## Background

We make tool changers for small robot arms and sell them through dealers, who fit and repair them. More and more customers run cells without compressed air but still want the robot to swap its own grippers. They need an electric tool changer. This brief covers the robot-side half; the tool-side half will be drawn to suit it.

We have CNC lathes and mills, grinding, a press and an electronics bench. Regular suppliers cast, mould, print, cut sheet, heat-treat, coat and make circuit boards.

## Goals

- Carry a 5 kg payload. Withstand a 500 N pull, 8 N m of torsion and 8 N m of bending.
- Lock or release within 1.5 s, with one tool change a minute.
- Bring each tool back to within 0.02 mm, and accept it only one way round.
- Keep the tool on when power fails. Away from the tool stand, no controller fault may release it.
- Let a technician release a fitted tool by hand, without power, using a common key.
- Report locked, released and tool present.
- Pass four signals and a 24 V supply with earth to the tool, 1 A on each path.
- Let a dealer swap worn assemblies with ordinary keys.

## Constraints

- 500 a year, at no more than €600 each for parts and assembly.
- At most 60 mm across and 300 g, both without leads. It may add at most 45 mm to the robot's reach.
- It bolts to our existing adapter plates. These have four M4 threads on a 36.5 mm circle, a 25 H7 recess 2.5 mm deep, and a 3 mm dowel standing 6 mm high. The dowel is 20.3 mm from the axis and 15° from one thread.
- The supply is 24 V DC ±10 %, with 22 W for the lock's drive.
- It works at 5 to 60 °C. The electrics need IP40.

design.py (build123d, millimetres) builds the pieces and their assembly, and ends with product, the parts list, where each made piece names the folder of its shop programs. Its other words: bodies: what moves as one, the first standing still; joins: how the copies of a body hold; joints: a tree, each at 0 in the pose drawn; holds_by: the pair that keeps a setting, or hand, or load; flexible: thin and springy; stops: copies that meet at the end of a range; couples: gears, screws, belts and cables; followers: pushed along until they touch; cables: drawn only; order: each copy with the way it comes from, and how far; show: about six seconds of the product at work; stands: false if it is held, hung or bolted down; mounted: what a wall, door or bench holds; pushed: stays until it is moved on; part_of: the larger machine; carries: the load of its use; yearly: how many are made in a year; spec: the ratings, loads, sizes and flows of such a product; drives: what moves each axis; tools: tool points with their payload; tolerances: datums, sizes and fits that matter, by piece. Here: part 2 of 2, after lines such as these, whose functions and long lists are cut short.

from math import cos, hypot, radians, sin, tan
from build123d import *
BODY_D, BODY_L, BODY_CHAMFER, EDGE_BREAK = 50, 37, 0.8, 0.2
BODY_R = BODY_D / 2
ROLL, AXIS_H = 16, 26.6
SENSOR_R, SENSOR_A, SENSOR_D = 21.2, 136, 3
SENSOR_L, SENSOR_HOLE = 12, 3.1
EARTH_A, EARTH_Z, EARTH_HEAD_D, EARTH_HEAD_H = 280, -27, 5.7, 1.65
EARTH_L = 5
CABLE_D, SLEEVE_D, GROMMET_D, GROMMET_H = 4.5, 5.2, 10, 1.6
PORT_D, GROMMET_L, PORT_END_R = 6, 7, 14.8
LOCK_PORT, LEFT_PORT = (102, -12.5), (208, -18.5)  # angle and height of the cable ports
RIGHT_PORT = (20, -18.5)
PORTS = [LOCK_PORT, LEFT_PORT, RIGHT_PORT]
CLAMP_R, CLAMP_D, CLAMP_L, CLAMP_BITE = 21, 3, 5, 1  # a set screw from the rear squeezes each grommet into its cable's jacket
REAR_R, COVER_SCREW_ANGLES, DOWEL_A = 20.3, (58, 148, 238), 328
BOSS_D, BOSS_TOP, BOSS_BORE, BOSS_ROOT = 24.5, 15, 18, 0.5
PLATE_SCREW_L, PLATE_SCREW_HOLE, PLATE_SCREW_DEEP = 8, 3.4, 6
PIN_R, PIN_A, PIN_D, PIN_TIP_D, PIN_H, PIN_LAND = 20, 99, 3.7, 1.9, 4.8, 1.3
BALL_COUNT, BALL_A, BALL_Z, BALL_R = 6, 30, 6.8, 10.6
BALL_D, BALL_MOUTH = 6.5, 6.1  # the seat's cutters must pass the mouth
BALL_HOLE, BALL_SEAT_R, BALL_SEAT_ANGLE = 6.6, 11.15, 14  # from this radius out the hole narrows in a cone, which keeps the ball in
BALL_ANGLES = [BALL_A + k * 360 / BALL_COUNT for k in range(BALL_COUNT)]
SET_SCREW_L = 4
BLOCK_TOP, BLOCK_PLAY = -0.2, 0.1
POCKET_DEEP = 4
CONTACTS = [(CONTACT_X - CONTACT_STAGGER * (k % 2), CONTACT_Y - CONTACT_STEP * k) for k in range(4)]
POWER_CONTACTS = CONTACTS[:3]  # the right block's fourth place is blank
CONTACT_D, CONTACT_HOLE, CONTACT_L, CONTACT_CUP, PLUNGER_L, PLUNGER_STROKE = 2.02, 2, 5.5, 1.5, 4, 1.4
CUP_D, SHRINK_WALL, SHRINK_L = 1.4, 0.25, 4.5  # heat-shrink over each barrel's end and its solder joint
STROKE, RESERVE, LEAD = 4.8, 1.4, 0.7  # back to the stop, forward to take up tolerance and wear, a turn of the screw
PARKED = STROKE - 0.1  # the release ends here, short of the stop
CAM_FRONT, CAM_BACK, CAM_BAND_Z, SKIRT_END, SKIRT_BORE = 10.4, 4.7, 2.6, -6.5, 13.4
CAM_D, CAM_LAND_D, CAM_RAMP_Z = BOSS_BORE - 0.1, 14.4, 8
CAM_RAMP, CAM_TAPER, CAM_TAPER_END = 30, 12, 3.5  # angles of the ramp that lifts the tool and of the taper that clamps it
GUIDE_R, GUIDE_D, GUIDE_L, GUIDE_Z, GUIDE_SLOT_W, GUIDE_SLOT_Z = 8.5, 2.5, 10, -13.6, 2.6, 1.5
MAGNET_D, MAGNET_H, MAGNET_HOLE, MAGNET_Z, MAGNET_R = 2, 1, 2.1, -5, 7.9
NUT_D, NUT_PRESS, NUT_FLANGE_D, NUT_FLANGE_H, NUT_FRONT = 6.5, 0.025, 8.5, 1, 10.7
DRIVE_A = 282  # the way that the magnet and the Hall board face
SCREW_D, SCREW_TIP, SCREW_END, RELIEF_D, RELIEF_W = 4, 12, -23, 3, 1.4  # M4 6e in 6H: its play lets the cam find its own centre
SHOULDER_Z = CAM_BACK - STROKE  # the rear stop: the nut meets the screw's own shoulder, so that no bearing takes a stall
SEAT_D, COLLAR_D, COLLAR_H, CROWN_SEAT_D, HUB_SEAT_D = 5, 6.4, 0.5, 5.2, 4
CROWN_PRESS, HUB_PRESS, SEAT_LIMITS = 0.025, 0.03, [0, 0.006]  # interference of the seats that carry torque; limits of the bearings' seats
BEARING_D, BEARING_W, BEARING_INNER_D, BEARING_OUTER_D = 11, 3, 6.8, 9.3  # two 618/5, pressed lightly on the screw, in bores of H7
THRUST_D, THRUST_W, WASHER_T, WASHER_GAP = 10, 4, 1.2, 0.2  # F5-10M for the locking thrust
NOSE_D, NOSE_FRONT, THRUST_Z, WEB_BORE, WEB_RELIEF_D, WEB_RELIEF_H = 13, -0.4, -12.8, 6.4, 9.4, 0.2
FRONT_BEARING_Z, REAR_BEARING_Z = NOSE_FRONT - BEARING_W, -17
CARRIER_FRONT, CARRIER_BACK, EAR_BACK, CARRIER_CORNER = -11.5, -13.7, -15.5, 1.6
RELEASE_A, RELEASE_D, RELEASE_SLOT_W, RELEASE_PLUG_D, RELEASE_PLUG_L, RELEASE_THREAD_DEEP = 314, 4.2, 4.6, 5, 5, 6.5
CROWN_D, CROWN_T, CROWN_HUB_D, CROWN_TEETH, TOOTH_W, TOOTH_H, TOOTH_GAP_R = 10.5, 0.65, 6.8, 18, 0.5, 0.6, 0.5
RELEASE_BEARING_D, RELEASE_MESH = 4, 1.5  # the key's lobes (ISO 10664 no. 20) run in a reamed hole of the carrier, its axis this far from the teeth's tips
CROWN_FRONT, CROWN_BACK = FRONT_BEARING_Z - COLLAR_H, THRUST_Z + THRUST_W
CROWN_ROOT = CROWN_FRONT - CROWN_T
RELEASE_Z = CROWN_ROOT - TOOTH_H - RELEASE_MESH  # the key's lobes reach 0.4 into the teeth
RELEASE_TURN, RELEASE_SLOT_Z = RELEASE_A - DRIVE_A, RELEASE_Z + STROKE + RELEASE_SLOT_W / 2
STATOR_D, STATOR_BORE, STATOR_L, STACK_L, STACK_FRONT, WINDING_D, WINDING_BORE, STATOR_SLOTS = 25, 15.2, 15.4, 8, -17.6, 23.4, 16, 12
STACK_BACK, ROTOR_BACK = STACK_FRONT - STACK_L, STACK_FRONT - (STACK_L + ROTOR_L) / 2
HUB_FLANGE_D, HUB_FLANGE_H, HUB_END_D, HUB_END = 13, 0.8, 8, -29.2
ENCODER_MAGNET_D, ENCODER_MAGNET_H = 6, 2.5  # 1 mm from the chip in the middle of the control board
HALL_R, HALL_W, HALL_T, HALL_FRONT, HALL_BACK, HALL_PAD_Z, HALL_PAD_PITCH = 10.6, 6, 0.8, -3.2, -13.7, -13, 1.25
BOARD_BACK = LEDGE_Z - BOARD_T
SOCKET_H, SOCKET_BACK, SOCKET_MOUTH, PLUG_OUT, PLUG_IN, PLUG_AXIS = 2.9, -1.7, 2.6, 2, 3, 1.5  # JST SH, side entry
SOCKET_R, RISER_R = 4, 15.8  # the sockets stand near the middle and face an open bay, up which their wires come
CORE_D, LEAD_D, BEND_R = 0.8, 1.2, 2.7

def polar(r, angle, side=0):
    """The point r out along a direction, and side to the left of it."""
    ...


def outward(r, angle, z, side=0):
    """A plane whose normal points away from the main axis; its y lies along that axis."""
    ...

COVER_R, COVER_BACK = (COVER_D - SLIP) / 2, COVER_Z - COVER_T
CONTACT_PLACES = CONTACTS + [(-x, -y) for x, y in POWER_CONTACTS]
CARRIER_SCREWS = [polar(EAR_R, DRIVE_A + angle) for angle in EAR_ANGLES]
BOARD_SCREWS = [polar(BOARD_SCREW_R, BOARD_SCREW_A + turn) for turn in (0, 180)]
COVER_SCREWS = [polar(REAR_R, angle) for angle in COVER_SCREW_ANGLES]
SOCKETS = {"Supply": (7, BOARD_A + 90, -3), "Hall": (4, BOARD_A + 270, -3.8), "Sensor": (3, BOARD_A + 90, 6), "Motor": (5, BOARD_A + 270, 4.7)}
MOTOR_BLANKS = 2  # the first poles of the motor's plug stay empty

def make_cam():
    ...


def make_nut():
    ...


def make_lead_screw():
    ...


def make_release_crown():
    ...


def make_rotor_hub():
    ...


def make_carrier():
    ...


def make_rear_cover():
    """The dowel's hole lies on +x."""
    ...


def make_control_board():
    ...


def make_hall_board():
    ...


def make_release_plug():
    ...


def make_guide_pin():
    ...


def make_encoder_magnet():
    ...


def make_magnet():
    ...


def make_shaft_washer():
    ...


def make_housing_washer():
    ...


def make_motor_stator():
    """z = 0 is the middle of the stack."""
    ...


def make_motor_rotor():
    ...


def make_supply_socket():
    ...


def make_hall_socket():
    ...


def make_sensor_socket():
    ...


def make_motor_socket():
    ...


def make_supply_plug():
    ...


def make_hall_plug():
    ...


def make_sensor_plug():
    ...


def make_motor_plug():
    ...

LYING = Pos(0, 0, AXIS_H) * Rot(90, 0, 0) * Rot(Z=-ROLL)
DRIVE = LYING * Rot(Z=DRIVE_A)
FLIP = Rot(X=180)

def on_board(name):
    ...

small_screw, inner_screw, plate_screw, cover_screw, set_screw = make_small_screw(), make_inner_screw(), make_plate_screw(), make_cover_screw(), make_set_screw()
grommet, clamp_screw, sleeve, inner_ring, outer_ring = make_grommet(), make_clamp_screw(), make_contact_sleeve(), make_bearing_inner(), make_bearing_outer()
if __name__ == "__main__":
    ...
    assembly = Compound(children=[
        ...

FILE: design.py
        LYING * outward(BODY_R - EDGE_BREAK, RELEASE_A, RELEASE_Z).location * make_release_plug(),  # Release plug-1
        DRIVE * make_cam(),  # Cam-1
        DRIVE * make_nut(),  # Nut-1
        DRIVE * outward(MAGNET_R, 0, MAGNET_Z).location * make_magnet(),  # Magnet-1
        DRIVE * make_lead_screw(),  # Lead screw-1
        DRIVE * make_release_crown(),  # Release crown-1
        *[DRIVE * Pos(Z=z) * inner_ring for z in (FRONT_BEARING_Z, REAR_BEARING_Z)],  # Bearing inner ring
        *[DRIVE * Pos(Z=z) * outer_ring for z in (FRONT_BEARING_Z, REAR_BEARING_Z)],  # Bearing outer ring
        DRIVE * Pos(Z=CROWN_BACK - WASHER_T) * make_shaft_washer(),  # Thrust shaft washer-1
        DRIVE * Pos(Z=THRUST_Z) * make_housing_washer(),  # Thrust housing washer-1
        DRIVE * make_carrier(),  # Carrier-1
        DRIVE * Pos(-GUIDE_R, 0, GUIDE_Z) * make_guide_pin(),  # Guide pin-1
        DRIVE * Pos(Z=STACK_FRONT - STACK_L / 2) * make_motor_stator(),  # Motor stator-1
        DRIVE * Pos(Z=ROTOR_BACK) * make_motor_rotor(),  # Motor rotor-1
        DRIVE * make_rotor_hub(),  # Rotor hub-1
        DRIVE * Pos(Z=HUB_END) * make_encoder_magnet(),  # Encoder magnet-1
        DRIVE * Pos(X=HALL_R + HALL_T) * Rot(Y=-90) * make_hall_board(),  # Hall board-1
        *[LYING * Pos(*at, EAR_BACK) * FLIP * inner_screw for at in CARRIER_SCREWS],  # Carrier screw
        LYING * Pos(Z=BOARD_BACK) * make_control_board(),  # Control board-1
        *[LYING * Pos(*at, BOARD_BACK) * FLIP * inner_screw for at in BOARD_SCREWS],  # Board screw
        on_board("Supply") * make_supply_socket(),  # Supply socket-1
        on_board("Hall") * make_hall_socket(),  # Hall socket-1
        on_board("Sensor") * make_sensor_socket(),  # Sensor socket-1
        on_board("Motor") * make_motor_socket(),  # Motor socket-1
        on_board("Supply") * make_supply_plug(),  # Supply plug-1
        on_board("Hall") * make_hall_plug(),  # Hall plug-1
        on_board("Sensor") * make_sensor_plug(),  # Sensor plug-1
        on_board("Motor") * make_motor_plug(),  # Motor plug-1
        LYING * Rot(Z=DOWEL_A) * make_rear_cover(),  # Rear cover-1
        *[LYING * Pos(*at, COVER_BACK + 0.11) * FLIP * cover_screw for at in COVER_SCREWS],  # Cover screw
    ])


def spot(x, y, z):
    return [round(v, 3) for v in (LYING * Pos(x, y, z)).position]


def way(x, y, z):
    return [round(v, 4) for v in Vector(x, y, z).normalized().rotate(Axis.Z, -ROLL).rotate(Axis.X, 90)]


def out(angle):
    return way(*polar(1, angle), 0)


def copies(name, count):
    return [f"{name}-{k + 1}" for k in range(count)]


def thread(male, d, pitch, z0, z1, at=(0, 0)):
    return {"male": male, "d": d, "pitch": pitch, "from": [*at, z0], "to": [*at, z1]}


def wire(d, finish, stations):
    """A wire inside the changer through (point, direction) stations."""
    return {"d": d, "finish": finish, "through": [["frame", spot(*at), way(*heading)] for at, heading in stations]}


FORWARD, BACK = way(0, 0, 1), way(0, 0, -1)
JACKET_END_R = BODY_R - GROMMET_L - 0.2
PLUG_Z, PLUG_END = BOARD_BACK - PLUG_AXIS, SOCKET_R + SOCKET_MOUTH + PLUG_OUT
COLOURS = ["red", "blue", "white", "yellow", "green", "grey", "brown"]


def pole_side(name, pole):
    poles, _, side = SOCKETS[name]
    return side + (poles - 1) / 2 - pole


def into_plug(name, pole):
    """Past the board's edge, round onto its back and straight into the plug."""
    facing, side = SOCKETS[name][1], pole_side(name, pole)
    return [((*polar(RISER_R, facing, side), PLUG_Z + BEND_R), (0, 0, -1)), *[((*polar(r, facing, side), PLUG_Z), (*polar(-1, facing), 0)) for r in (RISER_R - BEND_R, PLUG_END)]]


def lock_core(pole):
    angle, z = LOCK_PORT
    side, up = [(0.9, 0), (0.45, 0.8), (0.45, -0.8), (0, 0), (-0.45, 0.8), (-0.45, -0.8), (-0.9, 0)][pole]
    return wire(CORE_D, f"{COLOURS[pole]} plastic", [((*polar(JACKET_END_R, angle, side), z + up), (*polar(-1, angle), 0)),
                                                     ((*polar(JACKET_END_R - BEND_R, angle, (3 - pole) * CORE_D), z + up - BEND_R), (0, 0, -1)), *into_plug("Supply", pole)])


def hall_core(pole):
    side, r = (1.5 - pole) * HALL_PAD_PITCH, HALL_R + HALL_T
    return wire(CORE_D, f"{COLOURS[pole]} plastic", [((*polar(r, DRIVE_A, side), HALL_PAD_Z), (*polar(1, DRIVE_A), 0)), ((*polar(RISER_R - BEND_R - 0.5, DRIVE_A, side), HALL_PAD_Z), (*polar(1, DRIVE_A), 0)),
                                                     ((*polar(RISER_R - 0.5, DRIVE_A, side), HALL_PAD_Z - BEND_R), (0, 0, -1)), *into_plug("Hall", pole)])


def contact_core(turn, port, pole):
    (x, y), (angle, z) = CONTACTS[pole], port
    side, up = [(-0.5, 0.5), (-0.5, -0.5), (0.5, -0.5), (0.5, 0.5)][pole]
    return wire(CORE_D, f"{COLOURS[pole]} plastic", [*[((*polar(x, turn, y), down), (0, 0, -1)) for down in (BLOCK_TOP - CONTACT_L - CONTACT_CUP, -POCKET_DEEP - SHRINK_L)],
                                                     ((*polar(JACKET_END_R - BEND_R, angle, (pole - 2) * CORE_D), z + up + BEND_R), (0, 0, -1)), ((*polar(JACKET_END_R, angle, side), z + up), (*polar(1, angle), 0))])


def motor_lead(phase):
    pole = MOTOR_BLANKS + phase
    facing, side, z = SOCKETS["Motor"][1], pole_side("Motor", pole), PLUG_Z + 2 * BEND_R + 0.5
    start = ((WINDING_D / 2) ** 2 - side ** 2) ** 0.5
    return wire(CORE_D, f"{COLOURS[phase]} plastic", [*[((*polar(r, facing, side), z), (*polar(1, facing), 0)) for r in (start, RISER_R - BEND_R)], *into_plug("Motor", pole)])


SENSOR_LEAD = wire(LEAD_D, "black plastic", [*[((*polar(SENSOR_R, SENSOR_A), z), (0, 0, -1)) for z in (-SENSOR_L - 0.1, PLUG_Z + 3.8)],
                                             ((*polar(SENSOR_R - 3.8, SENSOR_A), PLUG_Z), (*polar(-1, SENSOR_A), 0)),
                                             ((*polar(PLUG_END, *SOCKETS["Sensor"][1:]), PLUG_Z), (*polar(-1, SOCKETS["Sensor"][1]), 0))])


def through_port(port):
    angle, z = port
    return [(spot(*polar(r, angle), z), out(angle)) for r in (JACKET_END_R, BODY_R)]


def cable(d, stations):
    return {"d": d, "finish": "black rubber", "through": [["frame", list(at), list(heading)] for at, heading in stations]}


LOCK_RUN = [((2, 12.6, 54.9), (0.05, 0.03, 1)), ((0.3, 19, 67.6), (-0.4, 0.65, 0.65)), ((-8, 30, 72.1), (-0.6, 0.8, 0)), ((-17.5, 45, 67.6), (-0.52, 0.8, -0.33)), ((-45, 85, 52.6), (-0.54, 0.8, -0.28))]
LEFT_RUN = [((-33.5, 17.3, 17.6), (-0.87, 0, -0.5)), ((-51.5, 21, 9.1), (-0.92, 0.25, -0.3)), ((-69, 26, 5.6), (-0.96, 0.25, -0.12))]
RIGHT_RUN = [((36, 16.5, 26.8), (0.96, -0.15, -0.23)), ((47, 15.5, 23.8), (0.97, -0.05, -0.23)), ((76, 15, 18.1), (0.98, 0.1, -0.16)), ((104, 32, 10.6), (0.5, 0.85, -0.2)),
             ((100, 56, 4.1), (-0.85, 0.5, 0)), ((76, 69, 9.6), (-0.93, 0.32, 0.17)), ((55, 72, 12.1), (-1, 0.05, 0.08))]

MOTOR = "frameless torque motor 25 x 8, bore 11.6, 0.06 N m, brushless, 24 V winding of 0.1 N m/A and 14 ohm"  # the ILM 25x08 size: 15.4 long, 16 g, 0.2 N m at most
BEARING, THRUST_BEARING = "ball bearing 618/5 5 x 11 x 3", "thrust ball bearing F5-10M 5 x 10 x 4"
CONTACT = "spring contact pin with barb and solder cup 2 x 9, stroke 1.4, 0.7 N, 24 V 2 A, gold plated"
BALLS, BARRELS, PLUNGERS = copies("Ball", BALL_COUNT), copies("Contact barrel", len(CONTACT_PLACES)), copies("Contact plunger", len(CONTACT_PLACES))
SLEEVES = copies("Contact sleeve", len(CONTACT_PLACES))
BLOCKS = {"Contact block-1": range(len(CONTACTS)), "Power block-1": range(len(CONTACTS), len(CONTACT_PLACES))}
TURNS = 360 / LEAD


def ball_on_ramp(back):
    """How far out of its locked place a ball lies when the cam has gone back this far."""
    return round(CAM_LAND_D / 2 - (BALL_Z + back - CAM_RAMP_Z) * tan(radians(CAM_RAMP)) + BALL_D / 2 / cos(radians(CAM_RAMP)) - BALL_R, 3)


BALL_SEATED = BALL_SEAT_R + (BALL_HOLE / 2 - BALL_D / 2 / cos(radians(BALL_SEAT_ANGLE))) / tan(radians(BALL_SEAT_ANGLE))
BALL_RANGE = [ball_on_ramp(STROKE), round(BALL_SEATED - BALL_R, 3)]  # from the cam's ramp to the cone of the seat
BALLS_IN = {f"ball {k + 1}": ball_on_ramp(PARKED) for k in range(BALL_COUNT)}

product = {
    "name": "Electric robot tool changer",
    "yearly": 500,
    "part_of": "robot arm",
    "stands": False,
    "mounted": ["Body-1"],
    "pieces": {
        "Body": {"folder": "body", "material": "aluminium 6061-T6", "finish": "#9a9076 anodised aluminium"},
        "Lock plate": {"folder": "lock_plate", "material": "case-hardening steel 16MnCr5", "finish": "nickel"},
        "End cap": {"folder": "end_cap", "material": "stainless steel 303", "finish": "#dcdcdc polished stainless steel"},
        "Locating pin": {"folder": "locating_pin", "material": "tool steel O1", "finish": "#8a6a42 steel"},
        "Contact block": {"folder": "contact_block", "material": "phenolic laminate", "finish": "black plastic"},
        "Power block": {"folder": "power_block", "material": "phenolic laminate", "finish": "black plastic"},
        "Cam": {"folder": "cam", "material": "bearing steel 100Cr6", "finish": "steel"},
        "Nut": {"folder": "nut", "material": "phosphor bronze", "finish": "bronze", "threads": [thread(False, SCREW_D, LEAD, CAM_BACK, NUT_FRONT)]},
        "Lead screw": {"folder": "lead_screw", "material": "alloy steel 42CrMo4", "finish": "steel", "threads": [thread(True, SCREW_D, LEAD, SHOULDER_Z + RELIEF_W, SCREW_TIP)]},
        "Release crown": {"folder": "release_crown", "material": "alloy steel 42CrMo4", "finish": "steel"},
        "Rotor hub": {"folder": "rotor_hub", "material": "aluminium 7075-T6", "finish": "aluminium"},
        "Carrier": {"folder": "carrier", "material": "aluminium 7075-T6", "finish": "aluminium"},
        "Rear cover": {"folder": "rear_cover", "material": "aluminium 6061-T6", "finish": "#9a9076 anodised aluminium"},
        "Control board": {"folder": "control_board", "material": "FR4", "finish": "green plastic"},
        "Hall board": {"folder": "hall_board", "material": "FR4", "finish": "green plastic"},
        "Plate screw": {"bought": "countersunk socket screw DIN 7991 M3x8 10.9, thread lock", "material": "steel", "finish": "blackened steel", "grams": 0.5, "threads": [thread(True, 3, 0.5, -1.7, -PLATE_SCREW_L)]},
        "Set screw": {"bought": f"ISO4026 M2x{SET_SCREW_L} thread lock"},
        "Block screw": {"bought": "ISO4762 M1.6x5 thread lock", "finish": "blackened steel"},
        "Clamp screw": {"bought": f"ISO4026 M{CLAMP_D}x{CLAMP_L} thread lock"},
        "Release plug": {"bought": f"ISO4026 M{RELEASE_PLUG_D}x{RELEASE_PLUG_L} thread lock"},
        "Earth screw": {"bought": f"ISO7380 M3x{EARTH_L} thread lock", "finish": "stainless steel"},
        "Carrier screw": {"bought": "ISO4762 M2x6 thread lock", "finish": "blackened steel"},
        "Board screw": {"bought": "ISO4762 M2x6 thread lock", "finish": "blackened steel"},
        "Cover screw": {"bought": "ISO10642 M2x6 thread lock", "finish": "blackened steel"},
        "Ball": {"bought": f"BALL {BALL_D}", "finish": "chrome"},
        "Guide pin": {"bought": "hardened dowel pin 2.5 m6 x 10, steel, ISO 8734", "material": "hardened steel, 60 HRC", "finish": "ground steel", "grams": 0.38},
        "Coding pin": {"bought": "hardened dowel pin 2.5 m6 x 6, steel, ISO 8734", "material": "hardened steel, 60 HRC", "finish": "ground steel", "grams": 0.23},
        "Magnet": {"bought": f"MAGNET {MAGNET_D}x{MAGNET_H}"},
        "Encoder magnet": {"bought": f"neodymium disc magnet {ENCODER_MAGNET_D} x {ENCODER_MAGNET_H}, N35, magnetised across its diameter", "material": "neodymium", "finish": "nickel", "grams": 0.53},
        "Bearing inner ring": {"bought": BEARING, "material": "bearing steel", "finish": "steel", "grams": 0.4},
        "Bearing outer ring": {"bought": BEARING, "material": "bearing steel", "finish": "steel", "grams": 0.8},
        "Thrust shaft washer": {"bought": THRUST_BEARING, "material": "bearing steel", "finish": "steel", "grams": 0.5},
        "Thrust housing washer": {"bought": THRUST_BEARING, "material": "bearing steel", "finish": "steel", "grams": 0.8},
        "Motor stator": {"bought": MOTOR, "material": "laminated silicon steel and copper, potted", "finish": "copper", "grams": 12.5},
        "Motor rotor": {"bought": MOTOR, "material": "steel ring with neodymium magnets", "finish": "nickel", "grams": 3.5},
        "Contact barrel": {"bought": CONTACT, "material": "brass", "finish": "gold", "grams": 0.1},
        "Contact plunger": {"bought": CONTACT, "material": "brass", "finish": "gold", "grams": 0.05},
        "Contact sleeve": {"bought": "heat-shrink sleeve 2.4 to 1.2, 4.5 long", "material": "polyolefin", "finish": "black plastic", "grams": 0.01, "flexible": True},
        "Tool sensor": {"bought": "inductive proximity sensor 3 x 12, 24 V, PNP, range 1 mm, three-core lead", "material": "stainless steel", "finish": "dark grey steel", "grams": 0.6},
        "Grommet": {"bought": "rubber sleeve grommet for a 6 mm hole, 6 x 4.5, 7 long", "material": "rubber", "finish": "black rubber", "grams": 0.25},
        **{f"{name} socket": {"bought": f"JST SH socket SM0{poles}B-SRSS-TB, {poles} poles, 50 V 1 A", "material": "PA9T", "finish": "beige plastic", "grams": 0.1} for name, (poles, _, _) in SOCKETS.items()},
        **{f"{name} plug": {"bought": f"JST SH plug SHR-0{poles}V-S, {poles} poles, 50 V 1 A", "material": "PBT", "finish": "white plastic", "grams": 0.05} for name, (poles, _, _) in SOCKETS.items()},
    },
    "bodies": {
        "frame": ["Body-1"],
        "screw": ["Lead screw-1", "Release crown-1", "Rotor hub-1", "Motor rotor-1", "Encoder magnet-1", *copies("Bearing inner ring", 2), "Thrust shaft washer-1"],
        "cam": ["Cam-1", "Nut-1", "Magnet-1"],
        **{f"ball {k + 1}": [name] for k, name in enumerate(BALLS)},
        **{f"plunger {k + 1}": [name] for k, name in enumerate(PLUNGERS)},
    },
    "joins": [
        *[[name, "Lock plate-1", "press"] for name in [*copies("Locating pin", 2), "Coding pin-1"]],  # the coding pin goes in with retaining compound
        *[[BARRELS[k], block, "press"] for block, held in BLOCKS.items() for k in held],
        *[[sleeve, barrel, "press"] for sleeve, barrel in zip(SLEEVES, BARRELS)],  # shrunk on
        *[[name, "Lead screw-1", "press"] for name in [*copies("Bearing inner ring", 2), "Release crown-1", "Rotor hub-1"]],
        ["Motor stator-1", "Carrier-1", "glue"], ["Motor rotor-1", "Rotor hub-1", "glue"], ["Encoder magnet-1", "Rotor hub-1", "glue"],
        ["Nut-1", "Cam-1", "press"], ["Magnet-1", "Cam-1", "glue"], ["Guide pin-1", "Carrier-1", "press"], ["Hall board-1", "Carrier-1", "glue"], ["Tool sensor-1", "Body-1", "glue"],
        *[[f"{name} socket-1", "Control board-1", "solder"] for name in SOCKETS],
        *[[f"{name} plug-1", f"{name} socket-1", "press"] for name in SOCKETS],  # friction-locked plugs that pull out by hand
    ],
    "joints": [
        {"name": "screw", "type": "hinge", "on": "frame", "moves": "screw", "at": spot(0, 0, FRONT_BEARING_Z), "axis": FORWARD, "range": [-RESERVE * TURNS, STROKE * TURNS]},
        {"name": "cam", "type": "slide", "on": "frame", "moves": "cam", "at": spot(0, 0, 0), "axis": FORWARD, "range": [-STROKE, RESERVE]},
        *[{"name": f"ball {k + 1}", "type": "slide", "on": "frame", "moves": f"ball {k + 1}", "at": spot(*polar(BALL_R, angle), BALL_Z), "axis": out(angle), "range": BALL_RANGE, "holds_by": "load"}
          for k, angle in enumerate(BALL_ANGLES)],
        # A spring inside each contact holds its plunger out until the tool half pushes it in
        *[{"name": f"contact {k + 1}", "type": "slide", "on": "frame", "moves": f"plunger {k + 1}", "at": spot(*at, BLOCK_TOP), "axis": FORWARD, "range": [-PLUNGER_STROKE, 0], "holds_by": "load"}
          for k, at in enumerate(CONTACT_PLACES)],
    ],
    "stops": [{"joint": "cam", "at": -STROKE, "between": ["Nut-1", "Lead screw-1"]}, {"joint": "cam", "at": RESERVE, "between": ["Cam-1", "Lock plate-1"]}],
    "couples": [{"follows": "cam", "drive": "screw", "ratio": -1 / TURNS, "between": ["Nut-1", "Lead screw-1"]}],
    "followers": [{"joint": f"ball {k + 1}", "between": [name, "Cam-1"], "pushed": True} for k, name in enumerate(BALLS)],  # the cam pushes them out, the tool's race back in
    # The encoder gives the cam's place to 0.01 mm and the Hall switches the turn; the controller stores the count. It releases by position, with no stall.
    # It lifts the tool on the ramp with up to the peak, creeps over the land, and clamps with the rated torque (165 N on the cam).
    # It signals locked only if the cam stalls on the taper (0.5 short of to 1.2 past its place as drawn) with the locked switch and the tool sensor on.
    # No brake: the thread locks itself and balls on the land can't push the cam back, so the tool stays on without power.
    "drives": [{"joint": "screw", "by": ["Motor stator-1", "Motor rotor-1"], "rated": 0.06, "peak": 0.1, "speed": 3600, "brake": False}],
    "tools": [{"on": "Lock plate-1", "at": spot(0, 0, BOSS_TOP), "payload_kg": 5}],
    # Rails: 24 V +-10 %, 0.08 A, from the robot's tool supply; 5 V, 30 mA, from the regulator on the control board.
    # Motor rail: 24 V, 0.9 A at most, on a core of its own, through the stop circuit and the tool stand's safety contact: away from the stand no fault can turn the motor.
    # Lock cable, 7 cores, to the supply plug: 24 V, 0 V, motor rail, release in; locked, released and tool present out, all sourcing, so that a broken core or one on 0 V reads as off.
    # Motor: three-phase bridge on the control board, limited in hardware to 1 A (0.1 N m), by three leads on poles 3 to 5 of the motor plug. The encoder is a chip on that board.
    # Hall switches, locked and released: 5 V and two inputs of the controller, by the Hall plug's four cores.
    # Tool sensor: 24 V by the sensor plug's three-core lead; its output goes to the controller and the lock cable.
    # Contacts: 24 V 1 A each, from the robot: four signals through the left cable; 24 V, 0 V and earth for the tool through the right one.
    # The robot switches them off before a change. The tool half's pads lie 0.6 below its face, so that they push the plungers in by 1.
    "cables": [
        cable(CABLE_D, through_port(LOCK_PORT) + LOCK_RUN), cable(CABLE_D, through_port(LEFT_PORT) + LEFT_RUN), cable(CABLE_D, through_port(RIGHT_PORT) + RIGHT_RUN),
        cable(SLEEVE_D, LOCK_RUN[:4]), cable(SLEEVE_D - 0.3, LEFT_RUN), cable(SLEEVE_D, RIGHT_RUN[:2]),
        *[lock_core(pole) for pole in range(7)],
        *[hall_core(pole) for pole in range(4)],
        *[motor_lead(phase) for phase in range(3)],
        SENSOR_LEAD,
        *[contact_core(turn, port, pole) for turn, port, contacts in ((0, LEFT_PORT, CONTACTS), (180, RIGHT_PORT, POWER_CONTACTS)) for pole in range(len(contacts))],
    ],
    "order": [
        {"group": "plate", "steps": [
            {"put": ["Lock plate-1"]},
            {"put": [*copies("Locating pin", 2), "Coding pin-1"], "from": FORWARD, "travel": 25},
            *[{"put": [name], "path": [[-BALL_R * v for v in out(angle)], [15 * v for v in FORWARD]]} for name, angle in zip(BALLS, BALL_ANGLES)]]},
        {"group": "cam", "steps": [{"put": ["Cam-1"]}, {"put": ["Nut-1"], "from": BACK, "travel": 20}, {"put": ["Magnet-1"], "from": out(DRIVE_A), "travel": 5}]},
        {"group": "spindle", "steps": [
            {"put": ["Lead screw-1"]},
            {"put": ["Bearing inner ring-1", "Bearing outer ring-1"], "from": FORWARD, "travel": 18},
            {"put": ["Release crown-1"], "from": BACK, "travel": 22},
            {"put": ["Thrust shaft washer-1", "Thrust housing washer-1"], "from": BACK, "travel": 17}]},
        {"group": "rotor", "steps": [{"put": ["Rotor hub-1"]}, {"put": ["Motor rotor-1"], "from": FORWARD, "travel": 12}]},
        {"group": "drive", "steps": [
            {"put": ["Carrier-1"]},
            {"put": ["Guide pin-1"], "from": FORWARD, "travel": 14},
            {"put": ["@spindle"], "from": FORWARD, "travel": 26},
            {"put": ["Bearing inner ring-2", "Bearing outer ring-2"], "from": BACK, "travel": 14},
            {"put": ["@rotor"], "from": BACK, "travel": 12},  # pressed on against the screw's shoulder until 0.03 of end play is left
            {"put": ["Encoder magnet-1"], "from": BACK, "travel": 5},
            {"put": ["Motor stator-1"], "from": BACK, "travel": 18},
            {"put": ["@cam"], "from": FORWARD, "travel": 22},  # drawn on by turning the screw, with its slot over the guide pin
            {"put": ["Hall board-1"], "from": out(DRIVE_A), "travel": 10}]},
        # The cores are led out through the wire slots; each is soldered to its contact, and its sleeve is shrunk on
        *[{"group": f"block {side + 1}", "steps": [{"put": [block]}, *[{"put": [BARRELS[k], PLUNGERS[k]], "from": FORWARD, "travel": 10} for k in held], {"put": [SLEEVES[k] for k in held], "from": BACK, "travel": 6}]}
          for side, (block, held) in enumerate(BLOCKS.items())],
        {"group": "board", "steps": [{"put": ["Control board-1"]}, {"put": [f"{name} socket-1" for name in SOCKETS], "from": BACK, "travel": 5}]},
        {"put": ["Body-1"]},
        *[{"put": [f"Grommet-{k + 1}"], "from": out(angle), "travel": 10} for k, (angle, _) in enumerate(PORTS)],
        {"put": copies("Clamp screw", 3), "from": BACK, "travel": 26},  # with the cables led in
        {"put": ["Tool sensor-1"], "from": FORWARD, "travel": 15},
        {"put": ["@block 1"], "from": FORWARD, "travel": 12},
        {"put": ["@block 2"], "from": FORWARD, "travel": 12},
        {"put": copies("Block screw", 4), "from": FORWARD, "travel": 10},
        {"put": ["@drive"], "from": BACK, "travel": 52},
        {"put": copies("Carrier screw", 3), "from": BACK, "travel": 30},
        {"put": ["@plate"], "from": FORWARD, "travel": 22},
        {"put": copies("Plate screw", 2), "from": FORWARD, "travel": 25},
        {"put": ["End cap-1"], "from": FORWARD, "travel": 8},
        *[{"put": [f"Set screw-{k + 1}"], "from": out(180 * k), "travel": 20} for k in range(2)],
        {"put": ["Release plug-1"], "from": out(RELEASE_A), "travel": 8},
        {"put": ["Earth screw-1"], "from": out(EARTH_A), "travel": 8},
        {"put": ["@board"], "from": BACK, "travel": 15},
        {"put": copies("Board screw", 2), "from": BACK, "travel": 18},
        *[{"put": [f"{name} plug-1"], "path": [[(PLUG_IN + 0.2) * v for v in out(facing)], [14 * v for v in BACK]]} for name, (_, facing, _) in SOCKETS.items()],
        {"put": ["Rear cover-1"], "from": BACK, "travel": 8},
        {"put": copies("Cover screw", 3), "from": BACK, "travel": 10},
    ],
    "show": [
        {"move": {"screw": PARKED * TURNS}, "seconds": 1.5},
        {"move": {**BALLS_IN, **{f"contact {k + 1}": -PLUNGER_STROKE for k in range(len(PLUNGERS))}}, "seconds": 0.6},
        {"move": {"screw": 0}, "seconds": 1.2},
        {"move": {"screw": PARKED * TURNS}, "seconds": 1.2},
        {"move": {**BALLS_IN, **{f"contact {k + 1}": 0 for k in range(len(PLUNGERS))}}, "seconds": 0.6},
        {"move": {"screw": 0}, "seconds": 1.2},
    ],
    "tolerances": {"Lead screw": {"features": [{"at": [SEAT_D / 2, 0, z + BEARING_W / 2], "size": SEAT_LIMITS} for z in (FRONT_BEARING_Z, REAR_BEARING_Z)]},
                   "Carrier": {"features": [{"at": [*polar((NOSE_D + BEARING_D) / 4, RELEASE_TURN), RELEASE_Z], "d": RELEASE_BEARING_D, "size": "H7", "position": 0.08},
                                            {"at": [(WEB_BORE + THRUST_D) / 4, 0, THRUST_Z], "place": 0.02}]},
                   "Release crown": {"datums": [[(CROWN_SEAT_D + CROWN_HUB_D) / 4, 0, CROWN_BACK], [CROWN_SEAT_D / 2, 0, RELEASE_Z]],
                                     "features": [{"at": [CROWN_HUB_D / 2 + EDGE_BREAK, 0, CROWN_ROOT - TOOTH_H], "place": 0.02}]}},
    "carries": [{"on": ["Lock plate-1"], "newtons": 500, "way": FORWARD}],
    "spec": {"grams": 230,
             "volts": 24, "watts": 22, "celsius": [5, 60],
             "ip": 40,  # of the room with motor and boards, which the cam shuts off; the key's hole in the cap is open while no tool is on
             "loads": [{"on": name, "newtons": 200, "way": out(PIN_A + 90 + 180 * k)} for k, name in enumerate(copies("Locating pin", 2))],  # 8 N m of torsion
             "work": [{"drive": "screw", "by": "motor", "out": "cam", "travel": STROKE, "newtons": 150, "rated": 60}]},
}
